Our rental fleet serves hospitals, test laboratories and care homes that need a room disinfected overnight without a person in it. We need an autonomous disinfection spraying robot: it drives through closed rooms, fills them with a dry hydrogen peroxide mist, then clears what is left from the air so that staff can return.

Rental units have a hard life. They are rolled in and out of vans, knocked against door frames, refilled by people who saw it done once, and wiped down with the chemical they spray. A day in the workshop costs us more than a spare cover, so wear parts must be quick to reach. This is a middle-priced machine: we will pay for a long life, but not for show. Contact ahead or behind must stop the robot, and so must a loss of power.

It must use our existing docks, whose sprung contacts press on the robot's nose 88 and 134 mm above the floor.

| Need | Target or limit |
|---|---|
| Yearly volume | 300 |
| Length, width, height | at most 750, 500, 1,550 mm |
| Mass without liquid | at most 75 kg |
| Solution carried | 15 litres, 6 to 20% peroxide |
| Droplets | 1 to 10 µm |
| Mist output | 1.5 l/h |
| Throw of the mist | 2 m |
| Running time while spraying | 2.5 h |
| Supply | 24 V |
| Travel speed | 0.7 m/s |
| Ramp, driving and parked | 1 in 12 |
| Stop on the level after power loss | within 0.3 m |
| Door sill | 10 mm |
| Sideways push at handle height | 100 N without tipping |
| Clean-up of a 50 m³ room, 100 to 1 ppm | 3 h |

# The design

**1. Loads to design for**

I take 80 kg with a full tank. A 1 in 12 ramp then pulls back with 80 × 9.81 × 0.083 = 65 N, and rolling adds about 12 N. If the robot straddles a ridge, both drive wheels carry everything: 392 N each.

**2. A mist that stays dry**

An air-blast nozzle needs a compressor, and hot fogging breaks down peroxide. Ultrasonic discs need neither. At 1.7 MHz the usual capillary-wave formula gives droplets of about 3 µm. A bought unit with six discs makes 2.4 l/h, against the 1.5 needed.

It stands in a welded 316 box, 240 × 150 × 108 mm. A standpipe holds the liquid 56 mm deep while a peristaltic pump feeds more than the discs use. A 2 mm weep hole drains the box at rest. About 1.8 l runs back, so the tank holds 18.6 l for its 15.

A blower drives the mist up a duct of 50 mm bore to four 14 mm nozzles in the head. The area falls from 1,963 to 616 mm², which makes the air 3.2 times faster for the throw.

**3. Clearing the room**

Going from 100 to 1 ppm takes 4.6 air changes: 4.6 × 50 / 3 = 77 m³/h through a perfect catalyst. I choose a 120 mm fan, from which I expect 120 m³/h through a honeycomb catalyst. It sits high in the cabinet, apart from the wet box.

**4. Heavy things low in a narrow body**

A tank above the mist box could feed it by gravity, but 16 kg lifted by half a metre raises the centre of mass by 0.1 m. The tank therefore stands 381 to 621 mm above the floor, with the pumps lifting from it. The 7 kg battery lies on the chassis plate, behind the axle.

**5. Six points on an uneven floor**

Two drive wheels with one castor ahead and one behind would turn well but tip easily sideways. I use four twin castors at the corners. Rigid drive wheels would then hang in the air whenever the castors stood on a sill, so each wheel slides on two 16 mm hardened posts.

- A 10 mm sill under the front castors lifts the chassis by 10 × 341 / 441 = 7.7 mm at the axle; 18 mm of droop covers it. The same sill under the tyres uses the full 10 mm of upward travel.
- Two springs of 2 N/mm, compressed by 31 mm, give 124 N. With the wheel unit's 43 N, each tyre presses with about 170 N.
- Much more would lift the front castors. On the level, about the rear castors, the empty robot's weight gives roughly 136 N m and the tyres already take 340 × 0.341 = 116 N m.

**6. Driving, stopping and holding**

The ramp asks for 77 × 0.085 / 2 = 3.3 N m at each wheel. Geared motors would do it, but add gears to wear and noise at night. A hub motor of 5 N m rated and 12 peak drives each 170 mm wheel directly: 90 rpm is 0.8 m/s.

The hub's two bearings, 6804 and 6802, sit equally far from the tyre's middle and share its load. The stainless axle sees 392 N × 43 mm = 16.9 N m at the carrier. On its flats, with a section modulus of about 630 mm³, that is 27 MPa.

Spring-applied brakes of 5 N m shut when current fails. Together they give 118 N: from 0.8 m/s the full robot stops in 0.64 / (2 × 1.47) = 0.22 m. That asks for a friction of 0.35 under the tyres. A rear button opens the brakes for as long as it is held.

**7. A bumper that leaves the lidar its view**

A bumper strip under a fixed nose would miss a frame that touches higher up. Instead the whole lower tub moves 3 mm each way on seven sliders, against two sprung switches. Its upper deck stands 3.3 mm proud of the tub and ahead of the fixed shoulder.

The lidar looks through a 39 mm slot above this deck. The two front pillars stand just outside its 230° field and carry the cabinet's front posts down towards the castors. Two nickel-plated brass bars on the nose meet the dock at 88 and 134 mm.

**8. A frame that carries, covers that only cover**

A load-bearing shell would put every van knock into the structure. Here a 5 mm steel chassis plate, eight 20 mm pillars and a 6 mm aluminium top plate carry four slotted aluminium posts, with three folded trays between them. ABS skins close it and can be replaced singly. The side skins hook into keyholes, and the handle's screws lock them.

**9. Power, cables and hoses**

A 24 V, 30 Ah battery holds 720 Wh. Spraying on the move takes an estimated 215 W, or 3.3 h. The stop button drops the drive contactor, brakes and mist supply, while the computers stay on.

Motor cables leave through the hollow axles. The main harness rises at the left rear, and the tank's pump and vent hoses at the right front. A drip pan under tank and pumps drains past the electrics to the floor.

**Bought parts:** battery, motor stators and magnets, brakes, castors, bearings, lidar, camera, computers, pumps, fans, blower, atomizer, catalyst.

**Making, at 300 a year**

- Large covers: vacuum-formed ABS, 3 mm, then routed. One-sided tools suit this volume; the walls need draft and open shapes.
- Head: two ABS injection mouldings, because its bosses, screw wells and collar cannot be formed from sheet.
- Plates, trays and brackets: laser-cut and folded.
- Hubs and axles: turned and milled. Carriers: milled from bar.
- Mist box: 316 sheet, TIG-welded and passivated.
- Tank: rotationally moulded HDPE, a closed body with two necks.
- Dip tubes PTFE; wet seals and plugs silicone, with an FKM ring at the duct.

**Assembly**

1. Build the hub motors, add their brakes and clamp them in their carriers.
2. Fit castors, posts, pillars, switches and wheel units to the chassis plate.
3. Add the lidar and lay its deck loosely over it.
4. Bolt on the top plate with its posts, then the electronics and shoulder.
5. Raise the tub from below and screw the deck to it through the lidar slot.
6. Slide in the battery and close the tail.
7. Stack lower tray and tank, middle tray and mist unit, catalyst, top tray, head.
8. Close the skins, rear covers and handle.

**Service:** the battery leaves through the tail after two cover screws and two thumb screws. A magnetic hatch opens on the pumps, and a hand cover behind the rear panel on the discs.

**Check against the brief**

| Target | Verdict |
|---|---|
| Volume | processes chosen for it, capacity still to be worked out; the head's two injection moulds are the hardest to pay back at 300 a year |
| Size | met: 665 × 437 × 1,406 mm of 750 × 500 × 1,550; the bumper can add 3 mm to the length |
| Dry mass | estimated at 57 to 64 kg before ballast; to be weighed |
| 15 litres | met: 18.6 l tank |
| Droplets | about 3 µm calculated; to be tested |
| Output | the discs are rated at 2.4 l/h; what leaves the nozzles is to be tested |
| Throw | to be tested |
| Running time | 3.3 h estimated; to be tested |
| 24 V supply, dock heights | met; as the contacts sit on the bumper, the dock must press with less than 18 N in all, or a bumper switch opens: to be tested once the buyer has given the docks' force; if that is higher, the contacts must move to the chassis |
| Speed | met: 0.8 m/s against 0.7 |
| Ramp | torque met: 3.3 of 5 N m to climb, 118 N of brake against 65 N; the tyres' grip, at least 0.23, is to be tested, and with an empty tank and the nose uphill the front castors may just lift, which the new axle place and springs must prevent |
| Stop | 0.22 m calculated, which leaves 0.08 / 0.8 = 0.1 s for the brakes to shut; to be tested on damp vinyl |
| 10 mm sill | missed: at a grip of 0.5 the full robot's 50 mm rear castors climb only 2.6 mm at a crawl |
| 100 N side push | missed: about 65 N when empty |
| Clean-up | 1.9 h at 120 m³/h and full conversion; to be tested |
| Stop on contact | met low down at both ends; missed higher up: ahead, the bumper reaches only 187 mm above the floor, and behind, the handle stands 12 mm beyond it without a switch; above the bumper, pressure-sensitive edges must stand foremost, behind at every height but that of the stop button, which halts the robot itself and must stay proud, and ahead at every height but the lidar slot's, clear of the dock; they must open the same circuit |
| Wear parts quick to reach | met for battery and pump tubes; to be tested for the discs, as only two of the six lie straight under the hand hole; missed for the tyres, which are bonded to hubs inside the tub; they need rims screwed on from outside, behind a removable piece of the covers; missed too for the castors, which need captive nuts to unscrew from below, and for the catalyst, which comes out sideways but is screwed on from the front, all behind the skins; it needs a hatch in a side skin and a fastening that can be reached through it |
| Hard use, long life | not shown: knock loads and the lives of bearings, pumps and discs must be worked out |
| Peroxide, sprayed and wiped on | covers, seals and tubes must be soak-tested at 20% |
| Refilling | one plug behind the rear door; to be tried with newcomers |
| Empty room | not assured: the presence sensor looks only ahead; all-round sensing must be added |
| Cost | not costed; to be priced before release |

Larger castors would climb better but lift the chassis and lidar slot. The full robot's rear castors bear about as much as its tyres, so at a grip of 0.5 they would need wheels of about 190 mm, for which there is no room. Instead the drive axle must move back under the centre of mass, the battery making room, with springs that put two thirds of the full weight on the tyres. A 50 mm castor needs 20 / 15 of its load as push to mount 10 mm, which then asks for a grip of 1.33 / 4 = 0.33, to be tested. The tyres, at 281 N each, ask for more: a grip of 40 / 75 = 0.53, and 281 × 0.04 = 11.2 of the motor's 12 N m peak. They need a grippier tread and stronger motors. Filling the allowed width would add 31 mm a side and reach only about 82 N. It must be filled, castors included, ballast on the chassis plate must bring the empty robot from 64 to 70 kg, and two grips 0.9 m up, beside the rear panel, must replace the handle's bar at 1.153 m: 82 × 70 / 64 × 1.153 / 0.9 = 115 N, a sum to be redone with the stronger springs. Full, it then weighs 86 kg, climbs with 3.5 N m at each wheel and stops in 0.23 m. Until then, higher sills need a ramp or a run-up, and the robot must be pushed from behind, never from the side. The bumper gives only 3 mm while stopping from full speed takes 0.22 m, and even √(2 × 1.47 × 0.003) = 0.09 m/s would leave switch and brakes no time to act. The controller therefore holds the robot to 0.03 m/s within 0.5 m of anything in its way that the lidar sees, or that camera and sonars see above or below its slot, such as table tops, bed frames and low boxes. Low things drop out of the camera's view close by, so the controller remembers where they stand. Backwards, outside the lidar's field, it never drives faster than that. From 0.03 m/s the robot stops in 0.3 mm, which leaves 2.7 / 30 = 0.09 s for switch and brakes. Their time, and how surely camera and sonars see such things, high and low, are to be tested.

**Open points:** the model that follows has none of these changes yet, and they hold up its release: stance, ballast and handle, contact edges, drive axle, motors and springs, tyre rims and tread, castor nuts, catalyst hatch, all-round sensing.

design.py (build123d, millimetres) builds the pieces and their assembly, and ends with product, the parts list, where each made piece names the folder of its shop programs. Its other words: bodies: what moves as one, the first standing still; joins: how the copies of a body hold; joints: a tree, each at 0 in the pose drawn; stops: copies that meet at the end of a range; followers: pushed along until they touch; rolls: how it runs on the floor; springs: their two ends; cables: drawn only; order: each copy with the way it comes from, and how far; show: about six seconds of the product at work; along: threaded on before the wire is fixed; carries: the load of its use; yearly: how many are made in a year; spec: the ratings, loads, sizes and flows of such a product; drives: what moves each axis; tools: tool points with their payload. Part 1 of 5:

FILE: design.py
"""Autonomous hydrogen peroxide mist robot. The nose points to -x; -y is the robot's left."""
import math
from functools import cache

from build123d import *


# Covers: vacuum-formed ABS
WALL = 3
DRAFT = 1.2  # of the base's upright walls
OVERRUN = 20  # of a formed shape past its trim line
GAP = 0.5  # between neighbouring covers
BOND = 0.15  # glue line on the inside of a formed cover
BOSS_D, BOSS_H = 18, 12  # bonded inside the covers
PILOT, FAN_PILOT = 3.3, 2.7  # holes for tapping screws 4.2 and 3.5
CLEAR = {3: 3.4, 4: 4.5, 5: 5.5, 6: 6.6, 8: 9, 10: 11}
GUIDE_T = 3  # acrylic light guides

# Base, in plan at the joint of tub and shoulder
BASE_FRONT, BASE_REAR, BASE_HALF = -163, 459, 205
NOSE_R, TAIL_R = 46, 20
NOSE_TAPER, NOSE_END, NOSE_BLEND = 12, -15, 600
TUB_Z, SPLIT_Z, TUB_EDGE = 40, 150, 6
SLOT_Z, SLOT_END = 187, -6  # lidar slot: floor and back wall
PLATE_Z, PLATE_T = 226, 6  # top plate, the slot's roof
PLATE_TOP = PLATE_Z + PLATE_T
LIP, LIP_R = WALL + 0.3, 5  # the lidar deck stands proud of the tub, and its edge is rounded
LIP_SCREWS, LIP_SINK = [(x, s * y) for x, y in ((-143, 85), (-86, 179)) for s in (-1, 1)], 9.2
EDGE_SCREW_X = -114  # in the top plate's edge
SKID_X, SKID_Y, SKID_T = 416, 196, 12  # under each rear corner of the tub
SKID = [(-30, 0), (-22, -9, 4), (-12, -9, 4), (-6, -6, 4), (10, -6, 4), (14, -10, 4), (26, -10, 4), (26, 0)]
STRIP_Z, STRIP_H, STRIP_END_H = 119, 9, 18  # bumper light: top edge, heights in the middle and at the corners
STRIP_STEP, STRIP_END = (120, 133), -110
CONTACT_L, CONTACT_H, CONTACT_T, CONTACT_PITCH = 85, 12, 9, 50
CONTACT_Z = (88, 134)
CONTACT_SLEEVE, CONTACT_FLANGE = 6, (11, 1.5)  # it takes screw and cable lug through the wall, metal on metal
CONTACT_SCREWS = [(s * CONTACT_PITCH / 2, z) for s in (-1, 1) for z in CONTACT_Z]

# Shoulder and cheeks
SHOULDER_Z, SHOULDER_KNEE, SHOULDER_BLEND, FALL = 332, 300, 130, 36
SHOULDER_BEVEL = (16, 24)
COVE, COVE_R = 7, 12  # foot of the cabinet
CHEEK_Y, CHEEK_RIM, CHEEK_BEVEL = 218, BASE_HALF + GAP, 15
RING_X, RING_Z, RING_D, RING_W = 107, 161, 184, 5
CHEEK_R, CHEEK_KNEE, CHEEK_BLEND = 95, 276, 110
TAIL_X = BASE_REAR - TAIL_R
TAIL_SLOT_X = TAIL_X + 8
TAIL_TOP, TAIL_EDGE, TAIL_LIGHT_Z, TAIL_LIGHT_H = 137, 9, 88, 18
BOSS_Z = 112
CHEEK_BOSSES = [(x, BOSS_Z) for x in (130, 260, 400)]  # the cheeks are screwed from inside the tub
TAIL_BOSSES = [(y, BOSS_Z) for y in (-150, 150)]  # the tail cover is the battery's lid, screwed from outside
CHEEK_LEAD, LIDAR_DECK_END = (170, 128), 48
SHOULDER_SCREWS, EDGE_THREAD = (110, 240), 10  # under the cheeks
SONAR_L, SONAR_W, SONAR_PITCH, SONAR_RIM = 50, 24, 25, 2
SONAR_LOW_Z, SONAR_CORNER_Z, SONAR_HIGH_Z, SONAR_HIGH_Y = 254, 274, 620, 121
REAR_SONARS = [(y, 178) for y in (-150, 150)]
FACET, FACET_R, FACET_TURN = (36, 55), 3, 52  # flat for each corner sonar: a bonded insert
PIR_Z, PIR_D, PIR_HOLE = 291, 24, 20.5

# Cabinet
CAB_FRONT, CAB_REAR, CAB_HALF = -133, 438, 165
CAB_R, CAB_REAR_R, CAB_DRAFT = 44, 10, 2  # the front skin's legs and the deck's rim have draft
FRONT_SEAM, REAR_SEAM, CROWN_SEAM = -52, 388, 426  # the cabinet is closed by separate formed skins
CAB_TOP, SLOPE = 1172, 7.5  # top edge at the nose, and its rise to the rear
RECESS_W, RECESS_Z, RECESS_TOP, RECESS_DEEP, RECESS_R = 192, 432, 1168, 8, 36
HATCH_W, HATCH_H, HATCH_Z = 66, 424, 787
CAMERA_Z, WINDOW_W, WINDOW_H = 394, 165, 29
LENSES = (-42, -16, 38)
PATCH_D, PATCH_HOLE, PATCH_PITCH = 50, 1.5, 3.5
PATCHES = [(0, 491), (-125, 1120), (125, 1120)]
POCKET = (33, 61, 5)  # round each upper sonar
SWELL_X, SWELL_Z, SWELL_W, SWELL_H, SWELL_R, SWELL_OUT = 185, 732, 176, 520, 68, 12
STRIPE_W, STRIPE_H, STRIPE_Z = 8, 252, 752
SCORE_W, SCORE_DEEP = 1, 0.6
SCORE = [(-72, 553), (-55, 553), (-43, 539), (43, 539), (55, 553), (72, 553)]  # line across the swell
SWELL_HOLE_D, SWELL_HOLE_Z = 4, 476  # in the swell's lower bevel
VENT_X, VENT_PITCH, VENT_Z, VENT_ROW = -8, 103, (1134, 1063), 10
VENT_SHORT, VENT_LONG, VENT_WEB, VENT_H = 22, 42, 11, 3
GRILLE_X, GRILLE_Z = (35, 330), (818, 921)
GRILLE_RINGS = [(22, 8), (16.5, 8), (11, 4), (5.5, 4)]  # radius, slots
GRILLE_SLOT, GRILLE_SPOKE = 2.5, 2.5
DECK_RIM, DECK_LIP, DECK_SUNK = 15, 11, 4
HANDLE_X, HANDLE_W, HANDLE_T = 378, 29, 6
HANDLE_Z, HANDLE_REAR, HANDLE_BEND = 1153, 484, 14
HANDLE_FOOT_Z, HANDLE_FOOT = 270, 45
HANDLE_SCREWS = (376, 727, 1078)

# Neck and head
HEAD_X, HEAD_L, HEAD_W, HEAD_R, HEAD_REAR_R = 175, 310, 270, 32, 22
HEAD_Z, HEAD_SPLIT, HEAD_TOP = 1262, 1288, 1400
HEAD_BEVEL, CHIN_BEVEL, HEAD_DRAFT = (16, 19), 11, 1  # the mouldings have draft
VISOR_TOP, VISOR_END, VISOR_LEAN, VISOR_LAP = 1358, 282, 32, 5
EYE_Z, EYE_H, EYE_END_H, EYE_STEP, EYE_END = 1314, 13, 23, 92, 93
NECK_L, NECK_W, NECK_R, NECK_T = 170, 150, 10, 3
NECK_SCREW_X, NECK_SCREW_Z = 41, 1253
NECK_SEAT, NECK_HOLE = (NECK_L - 4.6, NECK_W - 4.6, 20), 4  # the tube's mouth is milled to size for the head's collar
VISOR_INSET, COLLAR_H, COLLAR_T, COLLAR_PLAY, CAP_BOSS, HEAD_LEAD = 4.4, 18, 4, 0.4, 15, (-55, -45)  # inside the head
INSERT_D, INSERT_L = 4, 4  # M3, melted into the collar
HEAD_SCREWS = [(x, y) for x in (-112, 112) for y in (-96, 96)]

# Drive wheels; along a wheel's axis, z runs outward from the tyre's inner face
AXLE_X, TRACK, WHEEL_D, TYRE_W, RIM_D = 16, 346, 170, 44, 146
AXLE_Z = WHEEL_D / 2
MAGNET_D, STATOR_D, STACK = 112, 100, (9, 31)
COVER_D, COVER_Z, COVER_T, COVER_SCREW_R = 130, 35, 4, 60.5
SEAL, INNER_BEARING, OUTER_BEARING = (20, 35, 7), (20, 32, 7), (15, 24, 5)  # bore, outside, width: ISO 6194, 6804, 6802
BEARING_Z, STATOR_Z, JOURNAL_Z, HUB_BOSS = 8, 22, 30, 42
KNURL_GRIP, PRESS, SLIP, END_PLAY = 0.04, 0.012, 0.012, 0.2  # the turning outer rings are pressed in with retaining compound; the standing inner rings slide on
AXLE_FLATS, AXLE_BORE, LEAD_HOLE, STATOR_SEAT, AXLE_COLLAR = 15.85, 8, 5, 22, 25
ABUTMENT_D, ABUTMENT_L = 22.5, 1  # step on the collar, which touches only the inner ring of the 6804
BRAKE_D, BRAKE_L, BRAKE_GAP, BRAKE_FLATS = 88, 20, 1, 16  # springs close it; its body sits on the axle's flats, between their shoulder and the carrier
SQUARE, SQUARE_D, SQUARE_L = 42, 52, 8  # on the hub, for the brake's disc: across flats, over corners, length

# Suspension and chassis
TRAVEL, DROOP = 10, 18  # up and down; a 15 sill under the front castors takes 11.6 of the droop
GUIDE_D, GUIDE_PITCH, GUIDE_SPIGOT, GUIDE_FLATS = 16, 88, (12, 4.5), (14, 4.5)  # hardened shaft h6; spigot and flats with their lengths
BUSH_D, BUSH_L = 28, 70  # long linear ball bush
BUMP_T, REBOUND_T = 5, 3
CARRIER_L, CARRIER_W, LUG_H, LEAD_IN = 124, 36, 8, 0.4
CARRIER_H = LUG_H + BUSH_L
CLAMP_L, CLAMP_T, CLAMP_PITCH, CLAMP_THREAD = 52, 8, 33, 18
AXLE_END = -BRAKE_GAP - BRAKE_L - CARRIER_W
GUIDE_Y = (TRACK - TYRE_W) / 2 + AXLE_END + CARRIER_W / 2
SPRING_D, SPRING_WIRE, SPRING_COILS, SPRING_L, SPRING_FREE = 22, 2, 10, 70, 101  # 170 N on each tyre, at which the empty robot still rests on its front castors
SPRING_PITCH, SPRING_POCKET, SPRING_SEAT = 28, 24, 2
CASTOR_D, CASTOR_W, CASTOR_TRAIL, CASTOR_SWING, CASTOR_STEM = 50, 48, 19, 49.5, 20
CASTORS = [(x, s * y) for x, y in ((-103, 118), (338, 146)) for s in (-1, 1)]
CHASSIS_Z, CHASSIS_T, CHASSIS_INSET = 61, 5, 11
CHASSIS_TOP = CHASSIS_Z + CHASSIS_T
CARRIER_Z = CHASSIS_TOP + REBOUND_T + DROOP - LUG_H
GUIDE_TOP = CARRIER_Z + CARRIER_H + TRAVEL + BUMP_T
GUIDE_L, SPRING_Z = GUIDE_TOP - CHASSIS_TOP, GUIDE_TOP + SPRING_SEAT - SPRING_L
GUIDES = [(AXLE_X + i * GUIDE_PITCH / 2, s * GUIDE_Y) for s in (-1, 1) for i in (-1, 1)]
SPACER_D, ROD_THREAD = 12, 2.5  # a rod's tapped holes are so many diameters deep
NOSE_PILLARS = [(-54, s * 84) for s in (-1, 1)]  # they take the front posts' load down to the front castors, behind the lidar's field
PILLAR_D, PILLARS = 20, [(x, s * y) for x, y in ((72, 80), (200, 172), (410, 128)) for s in (-1, 1)] + NOSE_PILLARS
PILLAR_HOLE = PILLAR_D + 3
TUB_SCREWS = [(-135, 0), (140, -172), (140, 172), (262, -172), (262, 172), (428, -62), (428, 62)]
SHEET = 2  # folded pieces without a thickness of their own
BATTERY, BATTERY_PLAY = (270, 220, 75), 1  # it slides in through the tail, under its strap and up to the pillars behind the axle
BATTERY_X = PILLARS[0][0] + PILLAR_D / 2 + BATTERY[0] / 2
STRAP_W, STRAP_H, STRAP_FOOT = 120, BATTERY[2] + BATTERY_PLAY, 24
STRAP_SCREWS = [(BATTERY_X + i * 40, s * (BATTERY[1] / 2 + 15)) for i in (-1, 1) for s in (-1, 1)]
BATTERY_PAD, BATTERY_STOP = (60, 44, 6), (32, 70, 56)
BATTERY_STOP_X = BATTERY_X + BATTERY[0] / 2 + BATTERY_PAD[2] * 2 / 3  # the foam is squeezed by a third
BATTERY_SCREWS = [(BATTERY_STOP_X + 19, s * 20) for s in (-1, 1)]
LIDAR_X, LIDAR_D, LIDAR_HOLE, LIDAR_Z, LIDAR_SCREW_R, LIDAR_FOOT = -105, 64, 67, 140, 22, 60

# The tub with the lidar deck on it is the bumper: it hangs in slots, and the plungers of two switches keep it in the middle
BUMP, SLIDER_D, SLIDER_L, SLIDER_FLANGE = 3, 8, 4, (18, 1.5)
LIP_END, LIP_TOP = LIDAR_DECK_END - BUMP, PLATE_Z - 1  # the deck slides clear of shoulder and top plate
DECK_POST_T, DECK_POST_BACK, DECK_POST_REACH, DECK_POST_FOOT = 15, 7, 17, 125  # bonded to the tub's wall: thickness, from its screw inward and to the wall, lower end
DECK_POST_TOP = SLOT_Z - WALL - BOND
NOTCH_W, NOTCH_R = 20, 3  # in the chassis plate, where the posts pass as the tub is raised
DECK_INSERT_D, DECK_INSERT_L, DECK_INSERT_HOLE = 5, 8, 10  # M4, melted into each post
STRIKER_X, STRIKER_D, STRIKER_H = -5, 24, 15
SWITCH, SWITCH_HOLES, PLUNGER_D, PLUNGER_L = (50, 34, 15), [(15, s * 12.5) for s in (-1, 1)], 8, 12
SWITCH_X = STRIKER_D / 2 + PLUNGER_L  # from the striker's axis
SWITCH_WAYS, SWITCH_GROMMET = [(STRIKER_X + s * 60, s * 32) for s in (-1, 1)], (10, 5)
CLIFF_D, CLIFF_H, CLIFFS = 8, 26, [(x, s * y) for x, y in ((-141, 55), (-104, 176), (436, 165)) for s in (-1, 1)]  # they look down at the floor

# Bought boxes with a foot at each end: place of the middle, size along x, y and z, plugs on top along x and y
DRIVER, CONTACTOR = ((335, 30), (97, 130, 32), (1, 4)), ((195, -125), (36, 44, 48), (1, 3))
COMPUTER, CONVERTER = ((-10, 0), (120, 150, 50), (1, 7)), ((140, 132), (64, 74, 32), (1, 2))
GAS_SENSOR, JUNCTION = ((88, 1078), (30, 40, 22), (1, 1)), ((345, -35), (36, 90, 24), (2, 9))  # the sensor stands on the intake's wall, at y and z
BASE_JUNCTION = ((330, 0), *JUNCTION[1:])  # under the top plate
PLUG_H, FOOT_T, GAS_PROBE_D = 8, 3, 12
BATTERY_PLUGS, BATTERY_PLUG_Z = {"charger": -49, "control": -72, "drive": -95, "dock": 60}, 45  # y on its rear face

# Control board, and the places of its upright sockets
BOARD_X, BOARD, BOARD_R, BOARD_LIFT = 195, (170, 150, 1.6), 3, 10
BOARD_HOLES = [(x, y) for x in (-80, 0, 80) for y in (-70, 70)]
BOARD_SOCKETS = {"battery": (72, -36), "coil": (74, 6), "converter": (72, 28), "atomizer": (62, -66), "loads": (24, -66), "signals": (-36, -66), "leak": (-66, -66), "computer": (-66, 66),
                 "base": (-32, 66), "brake 1": (20, 66), "brake 2": (34, 66), **{f"sensor {k + 1}": (-76, -38 + 15 * k) for k in range(6)}}

# Cabinet frame
POST, POST_X, POST_Y, POST_TOP = 30, (-75, HANDLE_X), 133, (1180, 1240)  # 30 x 30 profile, slot 8
POST_BORE, POST_THREAD, POST_HOLLOW = 6.8, 22, (4.2, 23.2)  # the hollows in its corners: diameter, pitch
REST_D, REST_L, REST_OUT = 5, 30, 9  # pins in the posts set the heights of trays, rail and intake
POSTS = [(x, s * POST_Y) for x in POST_X for s in (-1, 1)]
TRAY_HALF, TONGUE_HALF, FLANGE, FLANGE_HOLE = POST_Y + POST / 2 + SHEET, 114, 36, 23
LOW_Z, MID_Z, TOP_DROP, RAIL_Z = 379, 770, BOSS_H + WALL + DECK_SUNK - DECK_RIM, 1125
SIDE_BOSS_X, REAR_SCREW_Y, RAIL_H = (0, 292), 90, 26
TAB_X, TAB_H, TAB_STANDOFF = -38, 24, (7.1, 8)  # the front skin's tabs reach under the side skins, and are screwed on from the sides
DECK_BOSSES = [(x, y) for x in (-195, 155) for y in (-115, 115)]
NECK_FLANGE, NECK_BOLTS = (212, 192, 4), (192, 172)
CLINCH_HOLE = 6.4  # M5
STUD_NECK, STUD_HEAD, STUD_FLOAT = 6, (12, 2.5), 0.3  # a side skin hooks into the trays by its studs and slides forward; the handle's screws lock it
KEY_PLAY, KEY_SLIDE = 1.2, 7  # the play takes up the skin's growth with warmth
GROMMET_HOLE, GROMMET_BORE = 40, 32
NECK_GROMMET, LID_GROMMET = (20, 14), (12, 6)  # hole, bore
PLATE_WAYS = [(80, 0), (395, -80)]
LOW_WAYS, MID_WAYS = [(-66, -87), (398, -85)], [(-15, -85), (-15, 85), (398, -85)]
CAMERA, CAMERA_PITCH = (36, 165, 30), 100
SPEAKER_D, SPEAKER_T, FAN_PAD_T = 40, 5.5, 8
SIDE_FAN, BIG_FAN = (50, 15, 40), (120, 32, 105)  # frame, depth, hole pitch
LED_L, LED_W, LED_T = 180, 8, 2
HATCH_T, HATCH_MAGNET_Z = 2, 195

# Tank and mist unit
TANK_X, TANK, TANK_R, TANK_WALL = 160, (390, 220, 240), 20, 4  # 18.6 l: its 15 l, and the 1.8 l that run back from the box
TANK_Z, MOUTH_X, MOUTH_D, MOUTH_H, PLUG_D = LOW_Z + SHEET, 96, 72, 24, 50
MOUTH_Z = TANK_Z + TANK[2] + MOUTH_H
FILLER_X, FILLER_Z, FILLER_LEAN, FILLER_L = 398, 625, 45, 105  # the filler neck leans out to the door
PULL_RING = (42, 24, 6)  # on its plug: outside, hole, thickness
TANK_PAD, TANK_PAD_Y = (24, 18, 3), 77
PAN = (*(v + 2 * (TANK_PAD[2] + SHEET) for v in TANK[:2]), 45)
PAN_ENDS, PAN_TONGUE, PAN_R = (-88, 432), 55, 10  # its tongues lie under the pumps and under the filler
PAN_DRAIN, DRAIN_WAY, NIPPLE_D, NIPPLE_L, DRAIN_HOSE, LEAK_AT = (408, 10), (262, 145), 8, 24, 12, (378, -28)
PORTS = {"return": (-14, 0, 12), "drain": (0, 14, 6), "feed": (14, 0, 6), "probe": (0, -14, 12), "vent": (2, 2, 6)}  # in the bung: x, y, diameter
TUBE_TOP, DIP_Z = MOUTH_Z + 30, TANK_Z + TANK_WALL + 4
BOX_X, BOX, BOX_RIM, BOX_CORNER, BOX_FEET = HEAD_X, (240, 150, 108), 15, 10, (200, 200)
BOX_Z, BOX_WALL = MID_Z + SHEET, 1.5
RIM_Z, LID_T, GASKET_T, SQUEEZED = BOX_Z + BOX[2], 4, 2, 1.7
LID_Z = RIM_Z + LID_T + SQUEEZED
LID_TOP = LID_Z + LID_T
LID_SCREWS = [(x, y) for x in (-110, -37, 37, 110) for y in (-83, 83)] + [(x, y) for x in (-128, 128) for y in (-32, 32)]
STANDPIPE_X, LIQUID_DEPTH = MOUTH_X + PORTS["return"][0] - BOX_X, 56
WEEP_D, WEEP_Z = 2, 1  # level with the floor; once the feed pump stops, the box runs dry through it in half an hour
ATOMIZER_X, ATOMIZER, ATOMIZER_R, ATOMIZER_PITCH, ATOMIZER_SEAL = 30, (130, 60, 24), 6, 100, 24
BLOWER_X, BLOWER_SCREWS, BLOWER_MOUTH, BLOWER_AXIS = -58, (30, 50), (36, 29), (-28, 66)
FLAP, FLAP_T, FLAP_BAR = (46, 38, 4), 0.8, 6  # under the blower's mouth
FEED_AT, VENT_AT, GLAND_AT = (-95, 52), (-8, 56), (0, -55)
HAND_HOLE_X, HAND_HOLE, HAND_COVER, HAND_COVER_T = 77, (70, 116, 12), (90, 150, 8), 3  # in the lid, to clean and change the atomizer's discs
HAND_SCREWS = [(0, s * 66) for s in (-1, 1)]
DUCT_D, DUCT_WALL, DUCT_TOP, DUCT_LEAD = 53, 1.5, HEAD_SPLIT + 54, (0.8, 2.5)  # 50 bore, with a lead-in for the O-ring
STUB_L, DUCT_Z, HOSE_D, HOSE_LAP, CLIP_W = 40, 1015, 60, 25, 9  # the duct hangs in the head, and a hose leads to it from the lid
FUNNEL_D, FUNNEL_Z, FUNNEL_LID_T = 130, 30, 12  # from the head's split
NOZZLE_THREAD, NOZZLE_PITCH, NOZZLE_BORE, NOZZLE_HEX = 20, 1.5, 14, 27
NOZZLES = [(x, y) for x in (-26, 26) for y in (-26, 26)]
PUMP_X, PUMP_Z, PUMP_SCREWS, PUMP_FOOT = -60, (828, 908), 60, (-38, 30)

# Catalyst stage: a dry intake across the cabinet, behind the foremost vents
INTAKE_X, INTAKE_Z, INTAKE_T = (-16, 142), (1014, 1143), 1
INTAKE_SCREWS, INTAKE_EAR = (1027, 1097), 1110
CATALYST_Z, CATALYST_L, CATALYST_FLANGE = sum(INTAKE_Z) / 2, 70, 6
INTAKE_SEAL = (10, 16)  # foam strip on each side skin
GUARD_WIRE, GUARD_RINGS = 1.6, range(16, 113, 16)  # the fan's finger guard

# The back
DOOR_Z, DOOR_W, DOOR_H, DOOR_GAP = 570, 220, 310, 1.5
HINGE_Y, HINGE_Z, HINGE = DOOR_W / 2 + DOOR_GAP / 2, (DOOR_Z - 100, DOOR_Z + 100), (60, 20, 1.2)
HINGE_SCREWS = [(HINGE_Y + s * 12, z + k * 20) for s in (-1, 1) for z in HINGE_Z for k in (-1, 1)]
LOCK_Y, LOCK_SQUARE, LOCK_GRIP, STRIKE, STRIKE_T, PANEL_HOLE = -78, 7, 15.6, (25, 80), 15, 22.3
SERVICE_W, SERVICE_Z, SERVICE_LAP = 220, (774, 1106), 12  # opening to the mist unit; its panel carries the screen
SCREEN_Z, SCREEN_W, SCREEN_H = 1030, 200, 140
SCREEN_SCREWS = [(y, SCREEN_Z + z) for y in (-94, 94) for z in (-45, 45)]
STOP_AT, POWER_AT, RELEASE_AT, SOCKET_AT = (0, 1220), (-70, 1188), (70, 1188), (0, 276)
STOP_COLLAR, STOP_SPIGOT, STOP_BORE, STOP_RISE = 44, 40, 35, 16  # pressed home, the mushroom still stands proud of the handle
DRAIN_AT = (400, 44)  # in the middle tray, behind the door and over the pan
REAR_FOOT = 242
REAR_SCREWS = [(s * REAR_SCREW_Y, z) for z in (LOW_Z - FLANGE_HOLE, MID_Z - FLANGE_HOLE, RAIL_Z) for s in (-1, 1)]
SERVICE_SCREWS = [(s * REAR_SCREW_Y / 2, z) for z in (MID_Z - FLANGE_HOLE, RAIL_Z) for s in (-1, 1)]
REAR_HOLES = {CLEAR[6]: REAR_SCREWS + SERVICE_SCREWS, CLEAR[4]: HINGE_SCREWS[4:], PANEL_HOLE: [SOCKET_AT]}


def tan(angle):
    return math.tan(math.radians(angle))


def side(y):
    """The upright plane along the robot at y, with x and z as its axes; it faces left."""
    return Plane.XZ.offset(-y)


def across(x):
    """The upright plane across the robot at x, with y and z as its axes; it faces the rear."""
    return Plane.YZ.offset(x)


def outline(*corners):
    """A polygon from corners (u, v) or (u, v, radius)."""
    with BuildSketch(mode=Mode.PRIVATE) as shape:
        Polygon(*(c[:2] for c in corners), align=None)
        for c in corners:
            if c[2:] and c[2] > 0:
                fillet(shape.vertices().sort_by_distance((*c[:2], 0))[0], c[2])
    face = shape.sketch.face()
    return face if face.normal_at().Z > 0 else -face


def both_sides(*corners):
    """A polygon that is symmetric about v = 0, from the corners of one side."""
    return outline(*corners, *((c[0], -c[1], *c[2:]) for c in reversed(corners)))


def oblong(width, height, r=0):
    return outline(*((i * width / 2, j * height / 2, r) for i, j in ((-1, -1), (1, -1), (1, 1), (-1, 1))))


def slot(length, width, angle=0):
    with BuildSketch(mode=Mode.PRIVATE) as shape:
        SlotOverall(length, width, rotation=angle)
    return shape.face()


def grown(face, by):
    return Face(face.outer_wire().offset_2d(by, Kind.INTERSECTION)) if by else face


def prism(face, plane, length, taper=0):
    """The face, laid on the plane and drawn along its normal; a taper narrows it."""
    with BuildPart(mode=Mode.PRIVATE) as p:
        with BuildSketch(plane):
            add(face)
        extrude(amount=abs(length), dir=plane.z_dir * math.copysign(1, length))
        if taper:
            walls = [f for f in p.faces() if abs(f.normal_at().dot(plane.z_dir)) < 0.5]
            draft(walls, plane, math.copysign(taper, length))
    return p.part


def turned(*profile):
    """A body of revolution about z from points (r, z) or (r, z, radius)."""
    with BuildPart(mode=Mode.PRIVATE) as p:
        with BuildSketch(Plane.XZ):
            add(outline(*profile))
        revolve(axis=Axis.Z)
    return p.part


def band(front, half, r, end, t, z0, z1):
    """A strip of thickness t round a nose that faces -x: its outer face's place, half width and corner radius."""
    with BuildPart(mode=Mode.PRIVATE) as p:
        with BuildSketch(Plane.XY.offset(z0)):
            add(both_sides((front, half, r), (end, half)))
            add(both_sides((front + t, half - t, r - t), (end, half - t)), mode=Mode.SUBTRACT)
        extrude(amount=z1 - z0)
    return p.part


def folded(line, t=SHEET, r=SHEET):
    """The section of a folded sheet that lies to the right of the line, with inside radii r."""
    line = [Vector(*p) for p in line]
    ways = [(b - a).normalized() for a, b in zip(line, line[1:])]
    near, far = [], []
    for p, a, b in zip(line, ways[:1] + ways, ways + ways[-1:]):
        turn, q = a.cross(b).Z, p + Vector(a.Y + b.Y, -a.X - b.X) * (t / (1 + a.dot(b)))
        near.append((p.X, p.Y, 0 if abs(turn) < 1e-6 else r + t * (turn < 0)))
        far.append((q.X, q.Y, 0 if abs(turn) < 1e-6 else r + t * (turn > 0)))
    return outline(*near, *reversed(far))


def sleeve(outer, bore, z0, z1):
    return turned((bore / 2, z0), (outer / 2, z0), (outer / 2, z1), (bore / 2, z1))


def room(x=(-999, 999), y=(-999, 999), z=(-999, 1999)):
    """The block between the given limits."""
    return Solid.make_box(x[1] - x[0], y[1] - y[0], z[1] - z[0], Plane((x[0], y[0], z[0])))


def drill(plane, spots, d, depth):
    """Round holes from the plane, against its normal."""
    tools = [Solid.make_cylinder(d / 2, depth, Plane(plane.from_local_coords((u, v, -depth)), z_dir=plane.z_dir)) for u, v in spots]
    return Compound(tools)


def square(u, v=None, at=(0, 0)):
    return [(at[0] + i * u / 2, at[1] + j * (v or u) / 2) for i in (-1, 1) for j in (-1, 1)]


def ring_of(r, count, start=0):
    return [(r * math.cos(a), r * math.sin(a)) for a in (math.radians(start + k * 360 / count) for k in range(count))]


def lean(z):
    """How far the wall of tub or shoulder stands in at height z."""
    return abs(z - SPLIT_Z) * tan(DRAFT)


def top_z(x):
    """The cabinet's top edge."""
    return CAB_TOP + (x - CAB_FRONT) * tan(SLOPE)


def level(z):
    return Plane.XY.offset(z)


def mirrored(spots):
    return [(x, s * y) for x, y in spots for s in (-1, 1)]


DECK = Location((HEAD_X, 0, top_z(HEAD_X)), (0, -SLOPE, 0))


# ---- Base covers. Each ..._form(w) is the formed body, w under its outer face ----

def base_plan(by=0):
    return grown(both_sides((BASE_FRONT, BASE_HALF - NOSE_TAPER, NOSE_R), (NOSE_END, BASE_HALF, NOSE_BLEND), (BASE_REAR, BASE_HALF, TAIL_R)), by)


def fall_profile(top, knee, blend, front, bottom):
    """A side view that is level as far as the knee and then falls to the rear."""
    rear = BASE_REAR + 50
    return outline((front, bottom), (rear, bottom), (rear, top - (rear - knee) * tan(FALL)), (knee, top, blend), (front, top))


def shoulder_profile(by=0):
    return grown(fall_profile(SHOULDER_Z, SHOULDER_KNEE, SHOULDER_BLEND, BASE_FRONT - 80, 20), by)


def cheek_profile(by=0):
    with BuildSketch(mode=Mode.PRIVATE) as shape:
        add(fall_profile(RING_Z + CHEEK_R, CHEEK_KNEE, CHEEK_BLEND, RING_X, RING_Z - CHEEK_R))
        with Locations((RING_X, RING_Z)):
            Circle(CHEEK_R)
    return grown(shape.face(), by)


def strip_slot(far=BASE_HALF + 10):
    """The bumper's light, from the front."""
    low, deep = STRIP_Z - STRIP_H, STRIP_Z - STRIP_END_H
    lower = [(-far, deep), (-STRIP_STEP[1], deep), (-STRIP_STEP[0], low, 6)]
    return outline(*lower, *((-c[0], *c[1:]) for c in reversed(lower)), (far, STRIP_Z), (-far, STRIP_Z))


def tub_floor_holes():
    wheels = [Pos(*at) * oblong(WHEEL_D + 2 * BUMP, TYRE_W + 7, 6) for at in mirrored([(AXLE_X, TRACK / 2 - 2)])]
    brakes = [Pos(*at) * oblong(BRAKE_D + 2 * BUMP, 2 * (BRAKE_GAP + BRAKE_L + 3), 6) for at in mirrored([(AXLE_X, (TRACK - TYRE_W) / 2)])]
    slots = [Pos(*at) * slot(d + 2 * BUMP, d) for d, spots in ((2 * CASTOR_SWING + 2, CASTORS), (18, [*CLIFFS, DRAIN_WAY])) for at in spots]
    return wheels + brakes + slots


def slider_slots():
    """Their ends stop the tub."""
    return [Pos(*at) * slot(SLIDER_D + 2 * BUMP, SLIDER_D + 0.5) for at in TUB_SCREWS]


def battery_window():
    return Pos(0, CHASSIS_TOP + BATTERY[2] / 2) * oblong(BATTERY[1] + 10, BATTERY[2] + 4, 5)


@cache
def tub_form(w):
    with BuildPart() as p:
        z = SPLIT_Z + OVERRUN
        add(prism(base_plan(lean(z) - w), level(z), TUB_Z + w - z, DRAFT))
        fillet(p.faces().sort_by(Axis.Z)[0].edges(), TUB_EDGE - w)
    return p.part


def make_bumper_tub():
    with BuildPart() as p:
        add(tub_form(0) - tub_form(WALL))
        split(bisect_by=level(SPLIT_Z), keep=Keep.BOTTOM)
        floor = level(TUB_Z + TUB_EDGE + 3)
        for hole in [*tub_floor_holes(), *slider_slots()]:
            add(prism(hole, floor, -12), mode=Mode.SUBTRACT)
        add(prism(strip_slot(), across(STRIP_END), -60), mode=Mode.SUBTRACT)
        add(drill(across(BASE_FRONT + 9), CONTACT_SCREWS, CONTACT_SLEEVE + 0.5, 12), mode=Mode.SUBTRACT)
        add(prism(battery_window(), across(BASE_REAR + 2), -12), mode=Mode.SUBTRACT)
        add(drill(side(-BASE_HALF - 2), CHEEK_BOSSES + [CHEEK_LEAD], CLEAR[4], 2 * BASE_HALF + 4), mode=Mode.SUBTRACT)
    return p.part


SLIDER_OUTSIDE = [(SLIDER_D / 2, SLIDER_L), (SLIDER_D / 2, 0), (SLIDER_FLANGE[0] / 2, 0), (SLIDER_FLANGE[0] / 2, -SLIDER_FLANGE[1])]


def make_tub_slider():
    return turned((CLEAR[5] / 2, SLIDER_L), *SLIDER_OUTSIDE, (CLEAR[5] / 2, -SLIDER_FLANGE[1]))


STRIKER_NOSE = [(STRIKER_D / 2 - 1, STRIKER_H), (STRIKER_D / 2, STRIKER_H - 1)]


def make_bumper_striker():
    return turned((0, STRIKER_H), *STRIKER_NOSE, (STRIKER_D / 2, 0), (0, 0))


def make_tail_skid():
    return plate(outline(*SKID), SKID_T)


@cache
def lidar_deck_form(w):
    z, rear = SPLIT_Z - OVERRUN, 100
    step = outline((BASE_FRONT - 20, z - 9), (rear, z - 9), (rear, LIP_TOP), (SLOT_END + 2, LIP_TOP, 6), (SLOT_END, SLOT_Z, 2), (BASE_FRONT - 20, SLOT_Z))
    plan = base_plan(LIP + lean(z) - w)
    with BuildPart() as p:
        add(prism(plan, level(z), SLOT_Z - w - z, DRAFT))
        fillet(p.faces().sort_by(Axis.Z)[-1].edges(), LIP_R - w)
        add(prism(plan, level(z), 120, DRAFT) & room(x=(SLOT_END - 3 + w / 2, 999)))
        add(prism(grown(step, -w), side(250), 500), mode=Mode.INTERSECT)
    return p.part


def lidar_deck_cut():
    """What is trimmed off each side, where the cheek begins."""
    return cheek_profile(CHEEK_BEVEL + BUMP + GAP)


def lidar_opening():
    """The deck slides round the standing lidar."""
    return Pos(LIDAR_X, 0) * slot(LIDAR_HOLE + 2 * BUMP, LIDAR_HOLE)


def pillar_openings():
    """The deck slides round the nose pillars too."""
    return [Pos(*at) * slot(PILLAR_HOLE + 2 * BUMP, PILLAR_HOLE) for at in NOSE_PILLARS]


def make_lidar_deck():
    with BuildPart() as p:
        add(lidar_deck_form(0) - lidar_deck_form(WALL))
        add(room(x=(-999, LIP_END), z=(SPLIT_Z + GAP, 999)), mode=Mode.INTERSECT)
        for s in (-1, 1):
            add(prism(lidar_deck_cut(), side(s * (BASE_HALF - 5)), -s * 12), mode=Mode.SUBTRACT)
        for opening in (lidar_opening(), *pillar_openings()):
            add(prism(opening, level(SLOT_Z), -WALL), mode=Mode.SUBTRACT)
        with Locations(*((x, y, SLOT_Z) for x, y in LIP_SCREWS)):
            CounterSinkHole(CLEAR[4] / 2, LIP_SINK / 2, WALL, 90)
    return p.part


@cache
def shoulder_form(w):
    wide, high = SHOULDER_BEVEL
    angle, z = math.degrees(math.atan2(wide, high)), SPLIT_Z - OVERRUN
    crease, sunk = SHOULDER_Z - high, w * math.hypot(wide, high) / high
    with BuildPart() as p:
        add(prism(base_plan(lean(z) - w), level(z), 220, DRAFT))
        add(prism(shoulder_profile(-w), side(250), 500), mode=Mode.INTERSECT)
        wedge = room(x=(-999, SHOULDER_KNEE - 60), z=(crease - 6, 999))
        add(wedge - prism(base_plan(6 * wide / high - lean(crease) - sunk), level(crease - 6), high + 7, angle), mode=Mode.SUBTRACT)
        for s in (-1, 1):
            y = s * (BASE_HALF - lean(crease) - wide - sunk - 2)
            wedge = room(x=(SHOULDER_KNEE - 60, 999), y=sorted((y, s * 999)))
            add(wedge - prism(shoulder_profile(2 * high / wide), side(y), -s * (wide + 12), 90 - angle), mode=Mode.SUBTRACT)
    return p.part


def shoulder_opening():
    """The cabinet's skins stand round its edge."""
    return grown(both_sides((CAB_FRONT, CAB_HALF, CAB_R), (CAB_REAR, CAB_HALF, CAB_REAR_R + 5)), -WALL - 2)


def shoulder_notch():
    """Under the shoulder's nose lie the lidar slot and its deck."""
    return outline((BASE_FRONT - 20, SPLIT_Z - 20), (LIDAR_DECK_END + 1, SPLIT_Z - 20), (LIDAR_DECK_END + 1, PLATE_TOP), (BASE_FRONT - 20, PLATE_TOP))


def nose_wall(z, upper=1):
    """The outer face of shoulder (1) or tub (-1) in the middle of the nose: x to the robot's left, z out."""
    return Plane((BASE_FRONT + lean(z), 0, z), x_dir=(0, -1, 0), z_dir=(-1, 0, upper * tan(DRAFT)))


def tail_wall(y, z):
    """The shoulder's outer face at the back: x up, z out."""
    return Plane((BASE_REAR - lean(z), y, z), x_dir=(-tan(DRAFT), 0, 1), z_dir=(1, 0, tan(DRAFT)))


def facet(s):
    """The flat on a front corner of the shoulder."""
    nose = min(base_plan().edges().filter_by(GeomType.CIRCLE), key=lambda e: (e.arc_center - Vector(BASE_FRONT, s * BASE_HALF)).length).arc_center
    out = Vector(-1, s * tan(FACET_TURN), 0).normalized()
    return Plane(nose + out * (NOSE_R - lean(SONAR_CORNER_Z) - 2.8) + Vector(0, 0, SONAR_CORNER_Z), x_dir=(-out.Y, out.X, 0), z_dir=out)


def sonar_hole(angle=90):
    return slot(SONAR_L - 2 * SONAR_RIM + 0.5, SONAR_W - 2 * SONAR_RIM + 0.5, angle)


def make_shoulder():
    with BuildPart() as p:
        add(shoulder_form(0) - shoulder_form(WALL))
        split(bisect_by=level(SPLIT_Z + GAP), keep=Keep.TOP)
        add(prism(shoulder_opening(), level(SPLIT_Z), 200), mode=Mode.SUBTRACT)
        add(prism(shoulder_notch(), side(250), 500), mode=Mode.SUBTRACT)
        add(prism(Pos(0, SONAR_LOW_Z) * sonar_hole(0), across(BASE_FRONT), 10), mode=Mode.SUBTRACT)
        add(drill(across(BASE_FRONT + 10), [(0, PIR_Z)], PIR_HOLE, 10), mode=Mode.SUBTRACT)
        for at in REAR_SONARS:
            add(prism(Pos(*at) * sonar_hole(0), across(BASE_REAR), -10), mode=Mode.SUBTRACT)
        for s in (-1, 1):
            with BuildSketch(facet(s).offset(-7)):
                RectangleRounded(*FACET, FACET_R)
            extrude(amount=14, mode=Mode.SUBTRACT)
        add(drill(side(-BASE_HALF), [(x, PLATE_Z + PLATE_T / 2) for x in SHOULDER_SCREWS], CLEAR[3], 2 * BASE_HALF), mode=Mode.SUBTRACT)
    return p.part


def make_sonar_facet():
    with BuildPart() as p:
        with BuildSketch():
            RectangleRounded(FACET[0] - 0.1, FACET[1] - 0.1, FACET_R)
            add(sonar_hole(), mode=Mode.SUBTRACT)
        extrude(amount=-WALL)
    return p.part


CHEEK_SLANT = math.degrees(math.atan2(CHEEK_BEVEL, CHEEK_Y - CHEEK_RIM))


@cache
def cheek_form(w):
    past = 4
    return prism(cheek_profile(CHEEK_BEVEL + past * tan(CHEEK_SLANT) - w / math.cos(math.radians(CHEEK_SLANT))), side(past - CHEEK_RIM), CHEEK_Y - CHEEK_RIM + past - w, CHEEK_SLANT)


@cache
def make_left_cheek():
    with BuildPart() as p:
        add(cheek_form(0) - cheek_form(WALL))
        add(room(x=(-999, TAIL_X - GAP), y=(-999, -CHEEK_RIM)), mode=Mode.INTERSECT)
        add(drill(side(-CHEEK_Y), [(RING_X, RING_Z)], RING_D, WALL + 1), mode=Mode.SUBTRACT)
    return p.part


def make_right_cheek():
    with BuildPart() as p:
        add(mirror(make_left_cheek(), Plane.XZ, mode=Mode.PRIVATE))
    return p.part


RING_OUTSIDE = [(RING_D / 2 - 0.05, 0), (RING_D / 2 - 0.05, -WALL - 2)]
RING_INSIDE = [(RING_D / 2 - RING_W, 0), (RING_D / 2 - RING_W, -WALL), (RING_D / 2 - RING_W - 6, -WALL), (RING_D / 2 - RING_W - 6, -WALL - 2)]


def make_light_ring():
    return turned(*RING_OUTSIDE, *RING_INSIDE[::-1])


def make_wheel_disc():
    with BuildPart() as p:
        Cylinder(RING_D / 2 - RING_W - 0.2, WALL, align=(Align.CENTER, Align.CENTER, Align.MAX))
    return p.part


@cache
def tail_form(w):
    out, run = CHEEK_Y - BASE_HALF, 3
    low, sunk = RING_Z - CHEEK_R, w * tan(45 - CHEEK_SLANT / 2)
    plan = both_sides((TAIL_X - 40, CHEEK_Y + 60 * tan(CAB_DRAFT)), (BASE_REAR + out, CHEEK_Y - 13 * tan(CAB_DRAFT), TAIL_R + out - 1))
    with BuildPart() as p:
        add(prism(grown(plan, -w), level(low + sunk), TAIL_TOP - low - 2 * sunk))
        add(prism(grown(plan, -w), level(TAIL_TOP - sunk), CHEEK_BEVEL + run + sunk, 90 - CHEEK_SLANT))
        add(prism(grown(plan, -w), level(low + sunk), -CHEEK_BEVEL - run - sunk, 90 - CHEEK_SLANT))
    return p.part


def tail_slot():
    return Pos(0, TAIL_LIGHT_Z) * oblong(2 * CHEEK_Y + 20, TAIL_LIGHT_H)


def make_tail_cover():
    with BuildPart() as p:
        add(tail_form(0) - tail_form(WALL))
        add(room(x=(TAIL_X, 999), z=(RING_Z - CHEEK_R - TAIL_EDGE, TAIL_TOP + TAIL_EDGE)), mode=Mode.INTERSECT)
        add(prism(tail_slot(), across(TAIL_SLOT_X), 40), mode=Mode.SUBTRACT)
        add(drill(across(BASE_REAR + 20), TAIL_BOSSES, CLEAR[4], 20), mode=Mode.SUBTRACT)
    return p.part


def make_bumper_light():
    z0, z1 = STRIP_Z - STRIP_END_H - 4, STRIP_Z + 4
    inset = WALL + lean(z0) + 0.02
    with BuildPart() as p:
        with BuildSketch(level(z0)):
            add(base_plan(-inset))
            add(base_plan(-inset - GUIDE_T), mode=Mode.SUBTRACT)
        extrude(amount=z1 - z0)
        split(bisect_by=across(STRIP_END + 10), keep=Keep.BOTTOM)
    return p.part


def make_tail_light():
    with BuildPart() as p:
        with BuildSketch(level(TAIL_LIGHT_Z - TAIL_LIGHT_H / 2 - 4)):
            section = tail_form(WALL + BOND).intersect(Face.make_rect(2000, 2000, level(TAIL_LIGHT_Z))).faces()[0].moved(Pos(0, 0, -TAIL_LIGHT_Z))
            add(section)
            add(grown(section, -GUIDE_T), mode=Mode.SUBTRACT)
        extrude(amount=TAIL_LIGHT_H + 8)
        split(bisect_by=across(TAIL_X), keep=Keep.TOP)
    return p.part


def contact_profile():
    with BuildSketch(mode=Mode.PRIVATE) as shape:
        with BuildLine():
            ThreePointArc((-CONTACT_L / 2, CONTACT_T - 3), (0, CONTACT_T), (CONTACT_L / 2, CONTACT_T - 3))
            Polyline((CONTACT_L / 2, CONTACT_T - 3), (CONTACT_L / 2, 0), (-CONTACT_L / 2, 0), (-CONTACT_L / 2, CONTACT_T - 3))
        make_face()
        fillet(shape.vertices().group_by(Axis.Y)[-1], 4)
    face = shape.face()
    return face if face.normal_at().Z > 0 else -face


CONTACT_HOLES, CONTACT_THREAD = [(s * CONTACT_PITCH / 2, 0) for s in (-1, 1)], 5


def make_charging_contact():
    with BuildPart() as p:
        add(prism(contact_profile(), side(CONTACT_H / 2), CONTACT_H))
        add(drill(level(CONTACT_THREAD), CONTACT_HOLES, 3, CONTACT_THREAD), mode=Mode.SUBTRACT)
    return p.part


SLEEVE_OUTSIDE = [(CONTACT_SLEEVE / 2, WALL), (CONTACT_SLEEVE / 2, 0), (CONTACT_FLANGE[0] / 2, 0), (CONTACT_FLANGE[0] / 2, -CONTACT_FLANGE[1])]


def make_contact_sleeve():
    return turned((CLEAR[3] / 2, WALL), *SLEEVE_OUTSIDE, (CLEAR[3] / 2, -CONTACT_FLANGE[1]))


# ---- Cabinet skins ----

def recess_outline(by=0):
    return grown(outline((-RECESS_W / 2, RECESS_Z, RECESS_R), (RECESS_W / 2, RECESS_Z, RECESS_R), (RECESS_W / 2, CAB_TOP + 60), (-RECESS_W / 2, CAB_TOP + 60)), by)


def front_plan(by=0):
    rear = FRONT_SEAM + OVERRUN
    return grown(both_sides((CAB_FRONT, CAB_HALF - (FRONT_SEAM - CAB_FRONT) * tan(CAB_DRAFT), CAB_R), (rear, CAB_HALF + OVERRUN * tan(CAB_DRAFT), 8)), by)


def dent(face, depth, slant, w):
    """What a pocket with slanting sides takes from the front skin, w under its outer face."""
    return prism(grown(face, tan(slant) + w / math.cos(math.radians(slant))), across(CAB_FRONT - 1), depth + 1 + w, slant)


def blended(pocket, r):
    """The pocket with a radius round its floor."""
    return pocket.fillet(r, pocket.faces().sort_by(Axis.X)[-1].edges())


@cache
def front_form(w):
    foot = SHOULDER_Z - 8
    with BuildPart() as p:
        add(prism(front_plan(-w), level(foot), CAB_TOP + 2 * OVERRUN - foot))
        add(prism(front_plan(COVE + 8 - w * math.sqrt(2)), level(foot), COVE + 9, 45))
        root = SHOULDER_Z + COVE - w * (math.sqrt(2) - 1)
        fillet(p.edges().filter_by_position(Axis.Z, root - 0.1, root + 0.1), COVE_R + w)
        brow = outline((CAB_FRONT - 5, RECESS_Z - 30), (CAB_FRONT + 30, RECESS_Z - 30), (CAB_FRONT + 30, RECESS_TOP - 24), (CAB_FRONT - 5, RECESS_TOP + 4))
        recess = dent(recess_outline(), RECESS_DEEP, 56, w) & prism(grown(brow, w), side(150), 300)
        add(blended(recess, 4 + w), mode=Mode.SUBTRACT)
        for s in (-1, 1):
            add(blended(dent(Pos(s * SONAR_HIGH_Y, SONAR_HIGH_Z) * slot(POCKET[1], POCKET[0], 90), POCKET[2], 38, w), 2 + w), mode=Mode.SUBTRACT)
    return p.part


def patch_holes():
    rise, count = PATCH_PITCH * math.sqrt(3) / 2, int(PATCH_D / PATCH_PITCH)
    grid = [((i + j % 2 / 2) * PATCH_PITCH, j * rise) for j in range(-count, count + 1) for i in range(-count, count + 1)]
    return [spot for spot in grid if math.hypot(*spot) < PATCH_D / 2 - 1]


def hatch_outline(by=0):
    return slot(HATCH_H + 2 * by, HATCH_W + 2 * by, 90)


def front_windows():
    return [Pos(0, HATCH_Z) * hatch_outline(), Pos(0, CAMERA_Z) * slot(WINDOW_W, WINDOW_H),
            *(Pos(s * SONAR_HIGH_Y, SONAR_HIGH_Z) * sonar_hole() for s in (-1, 1))]


def above_deck():
    return DECK * room(z=(0, 300))


def make_front_skin():
    with BuildPart() as p:
        add(front_form(0) - front_form(WALL))
        add(room(x=(-999, FRONT_SEAM), z=(SHOULDER_Z + BOND, 1999)), mode=Mode.INTERSECT)
        add(above_deck(), mode=Mode.SUBTRACT)
        for window in front_windows():
            add(prism(window, across(CAB_FRONT - 1), 20), mode=Mode.SUBTRACT)
        add(drill(across(CAB_FRONT + 25), [(y + u, z + v) for y, z in PATCHES for u, v in patch_holes()], PATCH_HOLE, 26), mode=Mode.SUBTRACT)
    return p.part


def side_outline():
    """A side skin, from the left; its rear edge lies under the handle."""
    with BuildSketch(mode=Mode.PRIVATE) as shape:
        add(outline((FRONT_SEAM + GAP, 200), (CROWN_SEAM, 200), (CROWN_SEAM, HANDLE_FOOT_Z), (REAR_SEAM, HANDLE_FOOT_Z + (CROWN_SEAM - REAR_SEAM) * tan(FALL), 8), (REAR_SEAM, HANDLE_Z - 8, 3.5), (CROWN_SEAM, HANDLE_Z - 8),
                    (CROWN_SEAM, top_z(CROWN_SEAM)), (FRONT_SEAM + GAP, top_z(FRONT_SEAM))))
        add(shoulder_profile(), mode=Mode.SUBTRACT)
    return shape.face()

@cache
def side_form(w):
    y, slant = -CAB_HALF + w, w * math.sqrt(2)
    swell = Pos(SWELL_X, SWELL_Z) * oblong(SWELL_W, SWELL_H, SWELL_R)
    with BuildPart() as p:
        add(room(x=(FRONT_SEAM - 30, CROWN_SEAM + 30), y=(y, -CAB_HALF + OVERRUN), z=(190, top_z(CROWN_SEAM) + 30)))
        cove = prism(shoulder_profile(COVE + 4 - slant), side(-CAB_HALF + 4), COVE + 7 - w, 45)
        add(cove & room(x=(FRONT_SEAM - 30, CROWN_SEAM + 30), z=(190, 999)))
        add(prism(grown(swell, 4 - slant), side(-CAB_HALF + 4), SWELL_OUT + 4 - w, 45))
        wall = p.faces().filter_by(Plane.XZ).filter_by(lambda f: abs(f.center().Y - y) < 0.01).sort_by(SortBy.AREA)[-1]
        fillet(wall.outer_wire().edges().filter_by(lambda e: e.bounding_box().max.Z < SHOULDER_Z + 20), COVE_R + w)
    return p.part


def vent_slots():
    """One group: rows of a short and a long slot, turn about; each as (x0, x1, z)."""
    rows = [(VENT_SHORT, VENT_LONG)[::1 - 2 * (k % 2)] for k in range(5)]
    return [slot for k, (a, b) in enumerate(rows) for slot in ((0, a, -k * VENT_ROW), (a + VENT_WEB, a + VENT_WEB + b, -k * VENT_ROW))]


def grille_arcs():
    """One grille: each slot as (radius, start angle, sweep)."""
    spokes = [(r, count, math.degrees((GRILLE_SPOKE + GRILLE_SLOT) / r)) for r, count in GRILLE_RINGS]
    return [(r, k * 360 / count + spoke / 2, 360 / count - spoke) for r, count, spoke in spokes for k in range(count)]


VENTS = [(VENT_X + k * VENT_PITCH, z) for z in VENT_Z for k in range(4)]
GRILLES = [(x, z) for x in GRILLE_X for z in GRILLE_Z]


def stripe_outline():
    return Pos(SWELL_X, STRIPE_Z) * slot(STRIPE_H, STRIPE_W, 90)


@cache
def make_left_skin():
    with BuildSketch() as group:
        for x0, x1, z in vent_slots():
            with Locations(((x0 + x1) / 2, z)):
                SlotOverall(x1 - x0, VENT_H)
    with BuildSketch() as grille:
        for r, start, sweep_by in grille_arcs():
            SlotArc(Edge.make_circle(r, start_angle=start, end_angle=start + sweep_by), GRILLE_SLOT)
    with BuildSketch() as score:
        for a, b in zip(SCORE, SCORE[1:]):
            SlotCenterPoint((SWELL_X + (a[0] + b[0]) / 2, (a[1] + b[1]) / 2), (SWELL_X + b[0], b[1]), SCORE_W)
    with BuildPart() as p:
        add(side_form(0) - side_form(WALL))
        add(prism(side_outline(), side(-CAB_HALF + WALL), 30), mode=Mode.INTERSECT)
        openings = [Pos(*at) * f for at in VENTS for f in group.faces()] + [Pos(*at) * f for at in GRILLES for f in grille.faces()] + [stripe_outline()]
        extrude([side(-CAB_HALF + WALL) * f for f in openings], amount=20, dir=(0, -1, 0), mode=Mode.SUBTRACT)
        extrude(side(-CAB_HALF - SWELL_OUT) * score.sketch, amount=SCORE_DEEP, dir=(0, 1, 0), mode=Mode.SUBTRACT)
        add(drill(side(-CAB_HALF), [(HANDLE_X, z) for z in HANDLE_SCREWS], SPACER_D + 0.2, WALL), mode=Mode.SUBTRACT)
        add(drill(side(-CAB_HALF - SWELL_OUT), [(SWELL_X, SWELL_HOLE_Z)], SWELL_HOLE_D, SWELL_OUT + WALL), mode=Mode.SUBTRACT)
    return p.part


def make_right_skin():
    with BuildPart() as p:
        add(mirror(make_left_skin(), Plane.XZ, mode=Mode.PRIVATE))
    return p.part


@cache
def rear_form(w):
    front = REAR_SEAM - OVERRUN
    plan = both_sides((front, CAB_HALF + OVERRUN * tan(DRAFT)), (CAB_REAR, CAB_HALF - (CAB_REAR - REAR_SEAM) * tan(DRAFT), CAB_REAR_R))
    return prism(grown(plan, -w), level(200), top_z(CAB_REAR) + 40 - 200)


def rear_notches():
    """Foot and top corner of each leg of the rear cover give way to the side skin."""
    x, top = CROWN_SEAM + GAP, HANDLE_Z - 8
    return [outline((REAR_SEAM - 12, HANDLE_FOOT_Z + 3 + (x - REAR_SEAM + 12) * tan(FALL)), (REAR_SEAM - 12, 220), (x, 220), (x, HANDLE_FOOT_Z + 3, 4)),
            outline((REAR_SEAM - 12, top - 16), (REAR_SEAM + 16, top + 12), (REAR_SEAM - 12, top + 12))]


def rear_windows():
    return [Pos(0, DOOR_Z) * oblong(DOOR_W + 3, DOOR_H + 3, 9.5),
            Pos(0, sum(SERVICE_Z) / 2) * oblong(SERVICE_W, SERVICE_Z[1] - SERVICE_Z[0], 10)]


def make_rear_cover():
    with BuildPart() as p:
        add(rear_form(0) - rear_form(WALL))
        add(room(x=(REAR_SEAM + GAP, 999), z=(REAR_FOOT, HANDLE_Z - 8 - GAP)), mode=Mode.INTERSECT)
        for s in (-1, 1):
            for notch in rear_notches():
                add(prism(notch, side(s * (CAB_HALF - 8)), -s * 10), mode=Mode.SUBTRACT)
        for window in rear_windows():
            add(prism(window, across(CAB_REAR), -WALL), mode=Mode.SUBTRACT)
        for d, spots in REAR_HOLES.items():
            add(drill(across(CAB_REAR), spots, d, WALL), mode=Mode.SUBTRACT)
    return p.part


def make_service_panel():
    low, high = SERVICE_SCREWS[0][1], RAIL_Z
    face = Pos(0, (low + high) / 2) * oblong(SERVICE_W + 2 * SERVICE_LAP, high - low + 2 * SERVICE_LAP, 8)
    return plate(face, WALL, {CLEAR[6]: SERVICE_SCREWS, 12: REAR_SCREWS[2:], CLEAR[4]: SCREEN_SCREWS}, [Pos(0, SCREEN_Z) * oblong(SCREEN_W - 23, SCREEN_H - 23, 5)])


COLLAR_SPIGOT = [(STOP_SPIGOT / 2 - 0.55, -WALL), (STOP_SPIGOT / 2 - 0.05, 0.5 - WALL), (STOP_SPIGOT / 2 - 0.05, 0)]
COLLAR_BORE = [(STOP_BORE / 2, -WALL), (STOP_BORE / 2, STOP_RISE - WALL), (PANEL_HOLE / 2, STOP_RISE - WALL)]


def make_stop_collar():
    return turned(*COLLAR_SPIGOT, (STOP_COLLAR / 2, 0), (STOP_COLLAR / 2, STOP_RISE), (PANEL_HOLE / 2, STOP_RISE), *COLLAR_BORE[::-1])


def make_crown_cover():
    with BuildPart() as p:
        add(rear_form(0) - rear_form(WALL))
        add(room(x=(CROWN_SEAM + GAP, 999), z=(HANDLE_Z - 8, top_z(CROWN_SEAM))), mode=Mode.INTERSECT)
        for d, spots in CROWN_HOLES.items():
            add(drill(across(CAB_REAR), spots, d, WALL), mode=Mode.SUBTRACT)
    return p.part


def deck_plan(by=0):
    stretch, inset = 1 / math.cos(math.radians(SLOPE)), WALL + 1
    front, rear = (CAB_FRONT + inset - HEAD_X) * stretch, (CAB_REAR - inset - HEAD_X) * stretch
    return grown(both_sides((front, CAB_HALF - inset - 1.5, CAB_R - 4), (rear, CAB_HALF - inset - 1.5, DECK_LIP + 5)), by)


@cache
def deck_form(w):
    with BuildPart() as p:
        add(prism(deck_plan(10 * tan(CAB_DRAFT) - w), level(-10), DECK_RIM + 10 - w, CAB_DRAFT))
        add(prism(deck_plan(1 - DECK_LIP + w / math.cos(math.radians(40))), level(DECK_RIM + 1), -DECK_SUNK - 1 - w, 40), mode=Mode.SUBTRACT)
    return p.part


def neck_opening():
    """The neck stands upright in the sloping deck."""
    return Pos((DECK_RIM - DECK_SUNK - WALL / 2) * tan(SLOPE), 0) * oblong(NECK_L + 4, NECK_W + 2, NECK_R + 1)


def make_deck():
    with BuildPart() as p:
        add(deck_form(0) - deck_form(WALL))
        split(bisect_by=Plane.XY, keep=Keep.TOP)
        add(prism(neck_opening(), Plane.XY, DECK_RIM), mode=Mode.SUBTRACT)
    return p.part
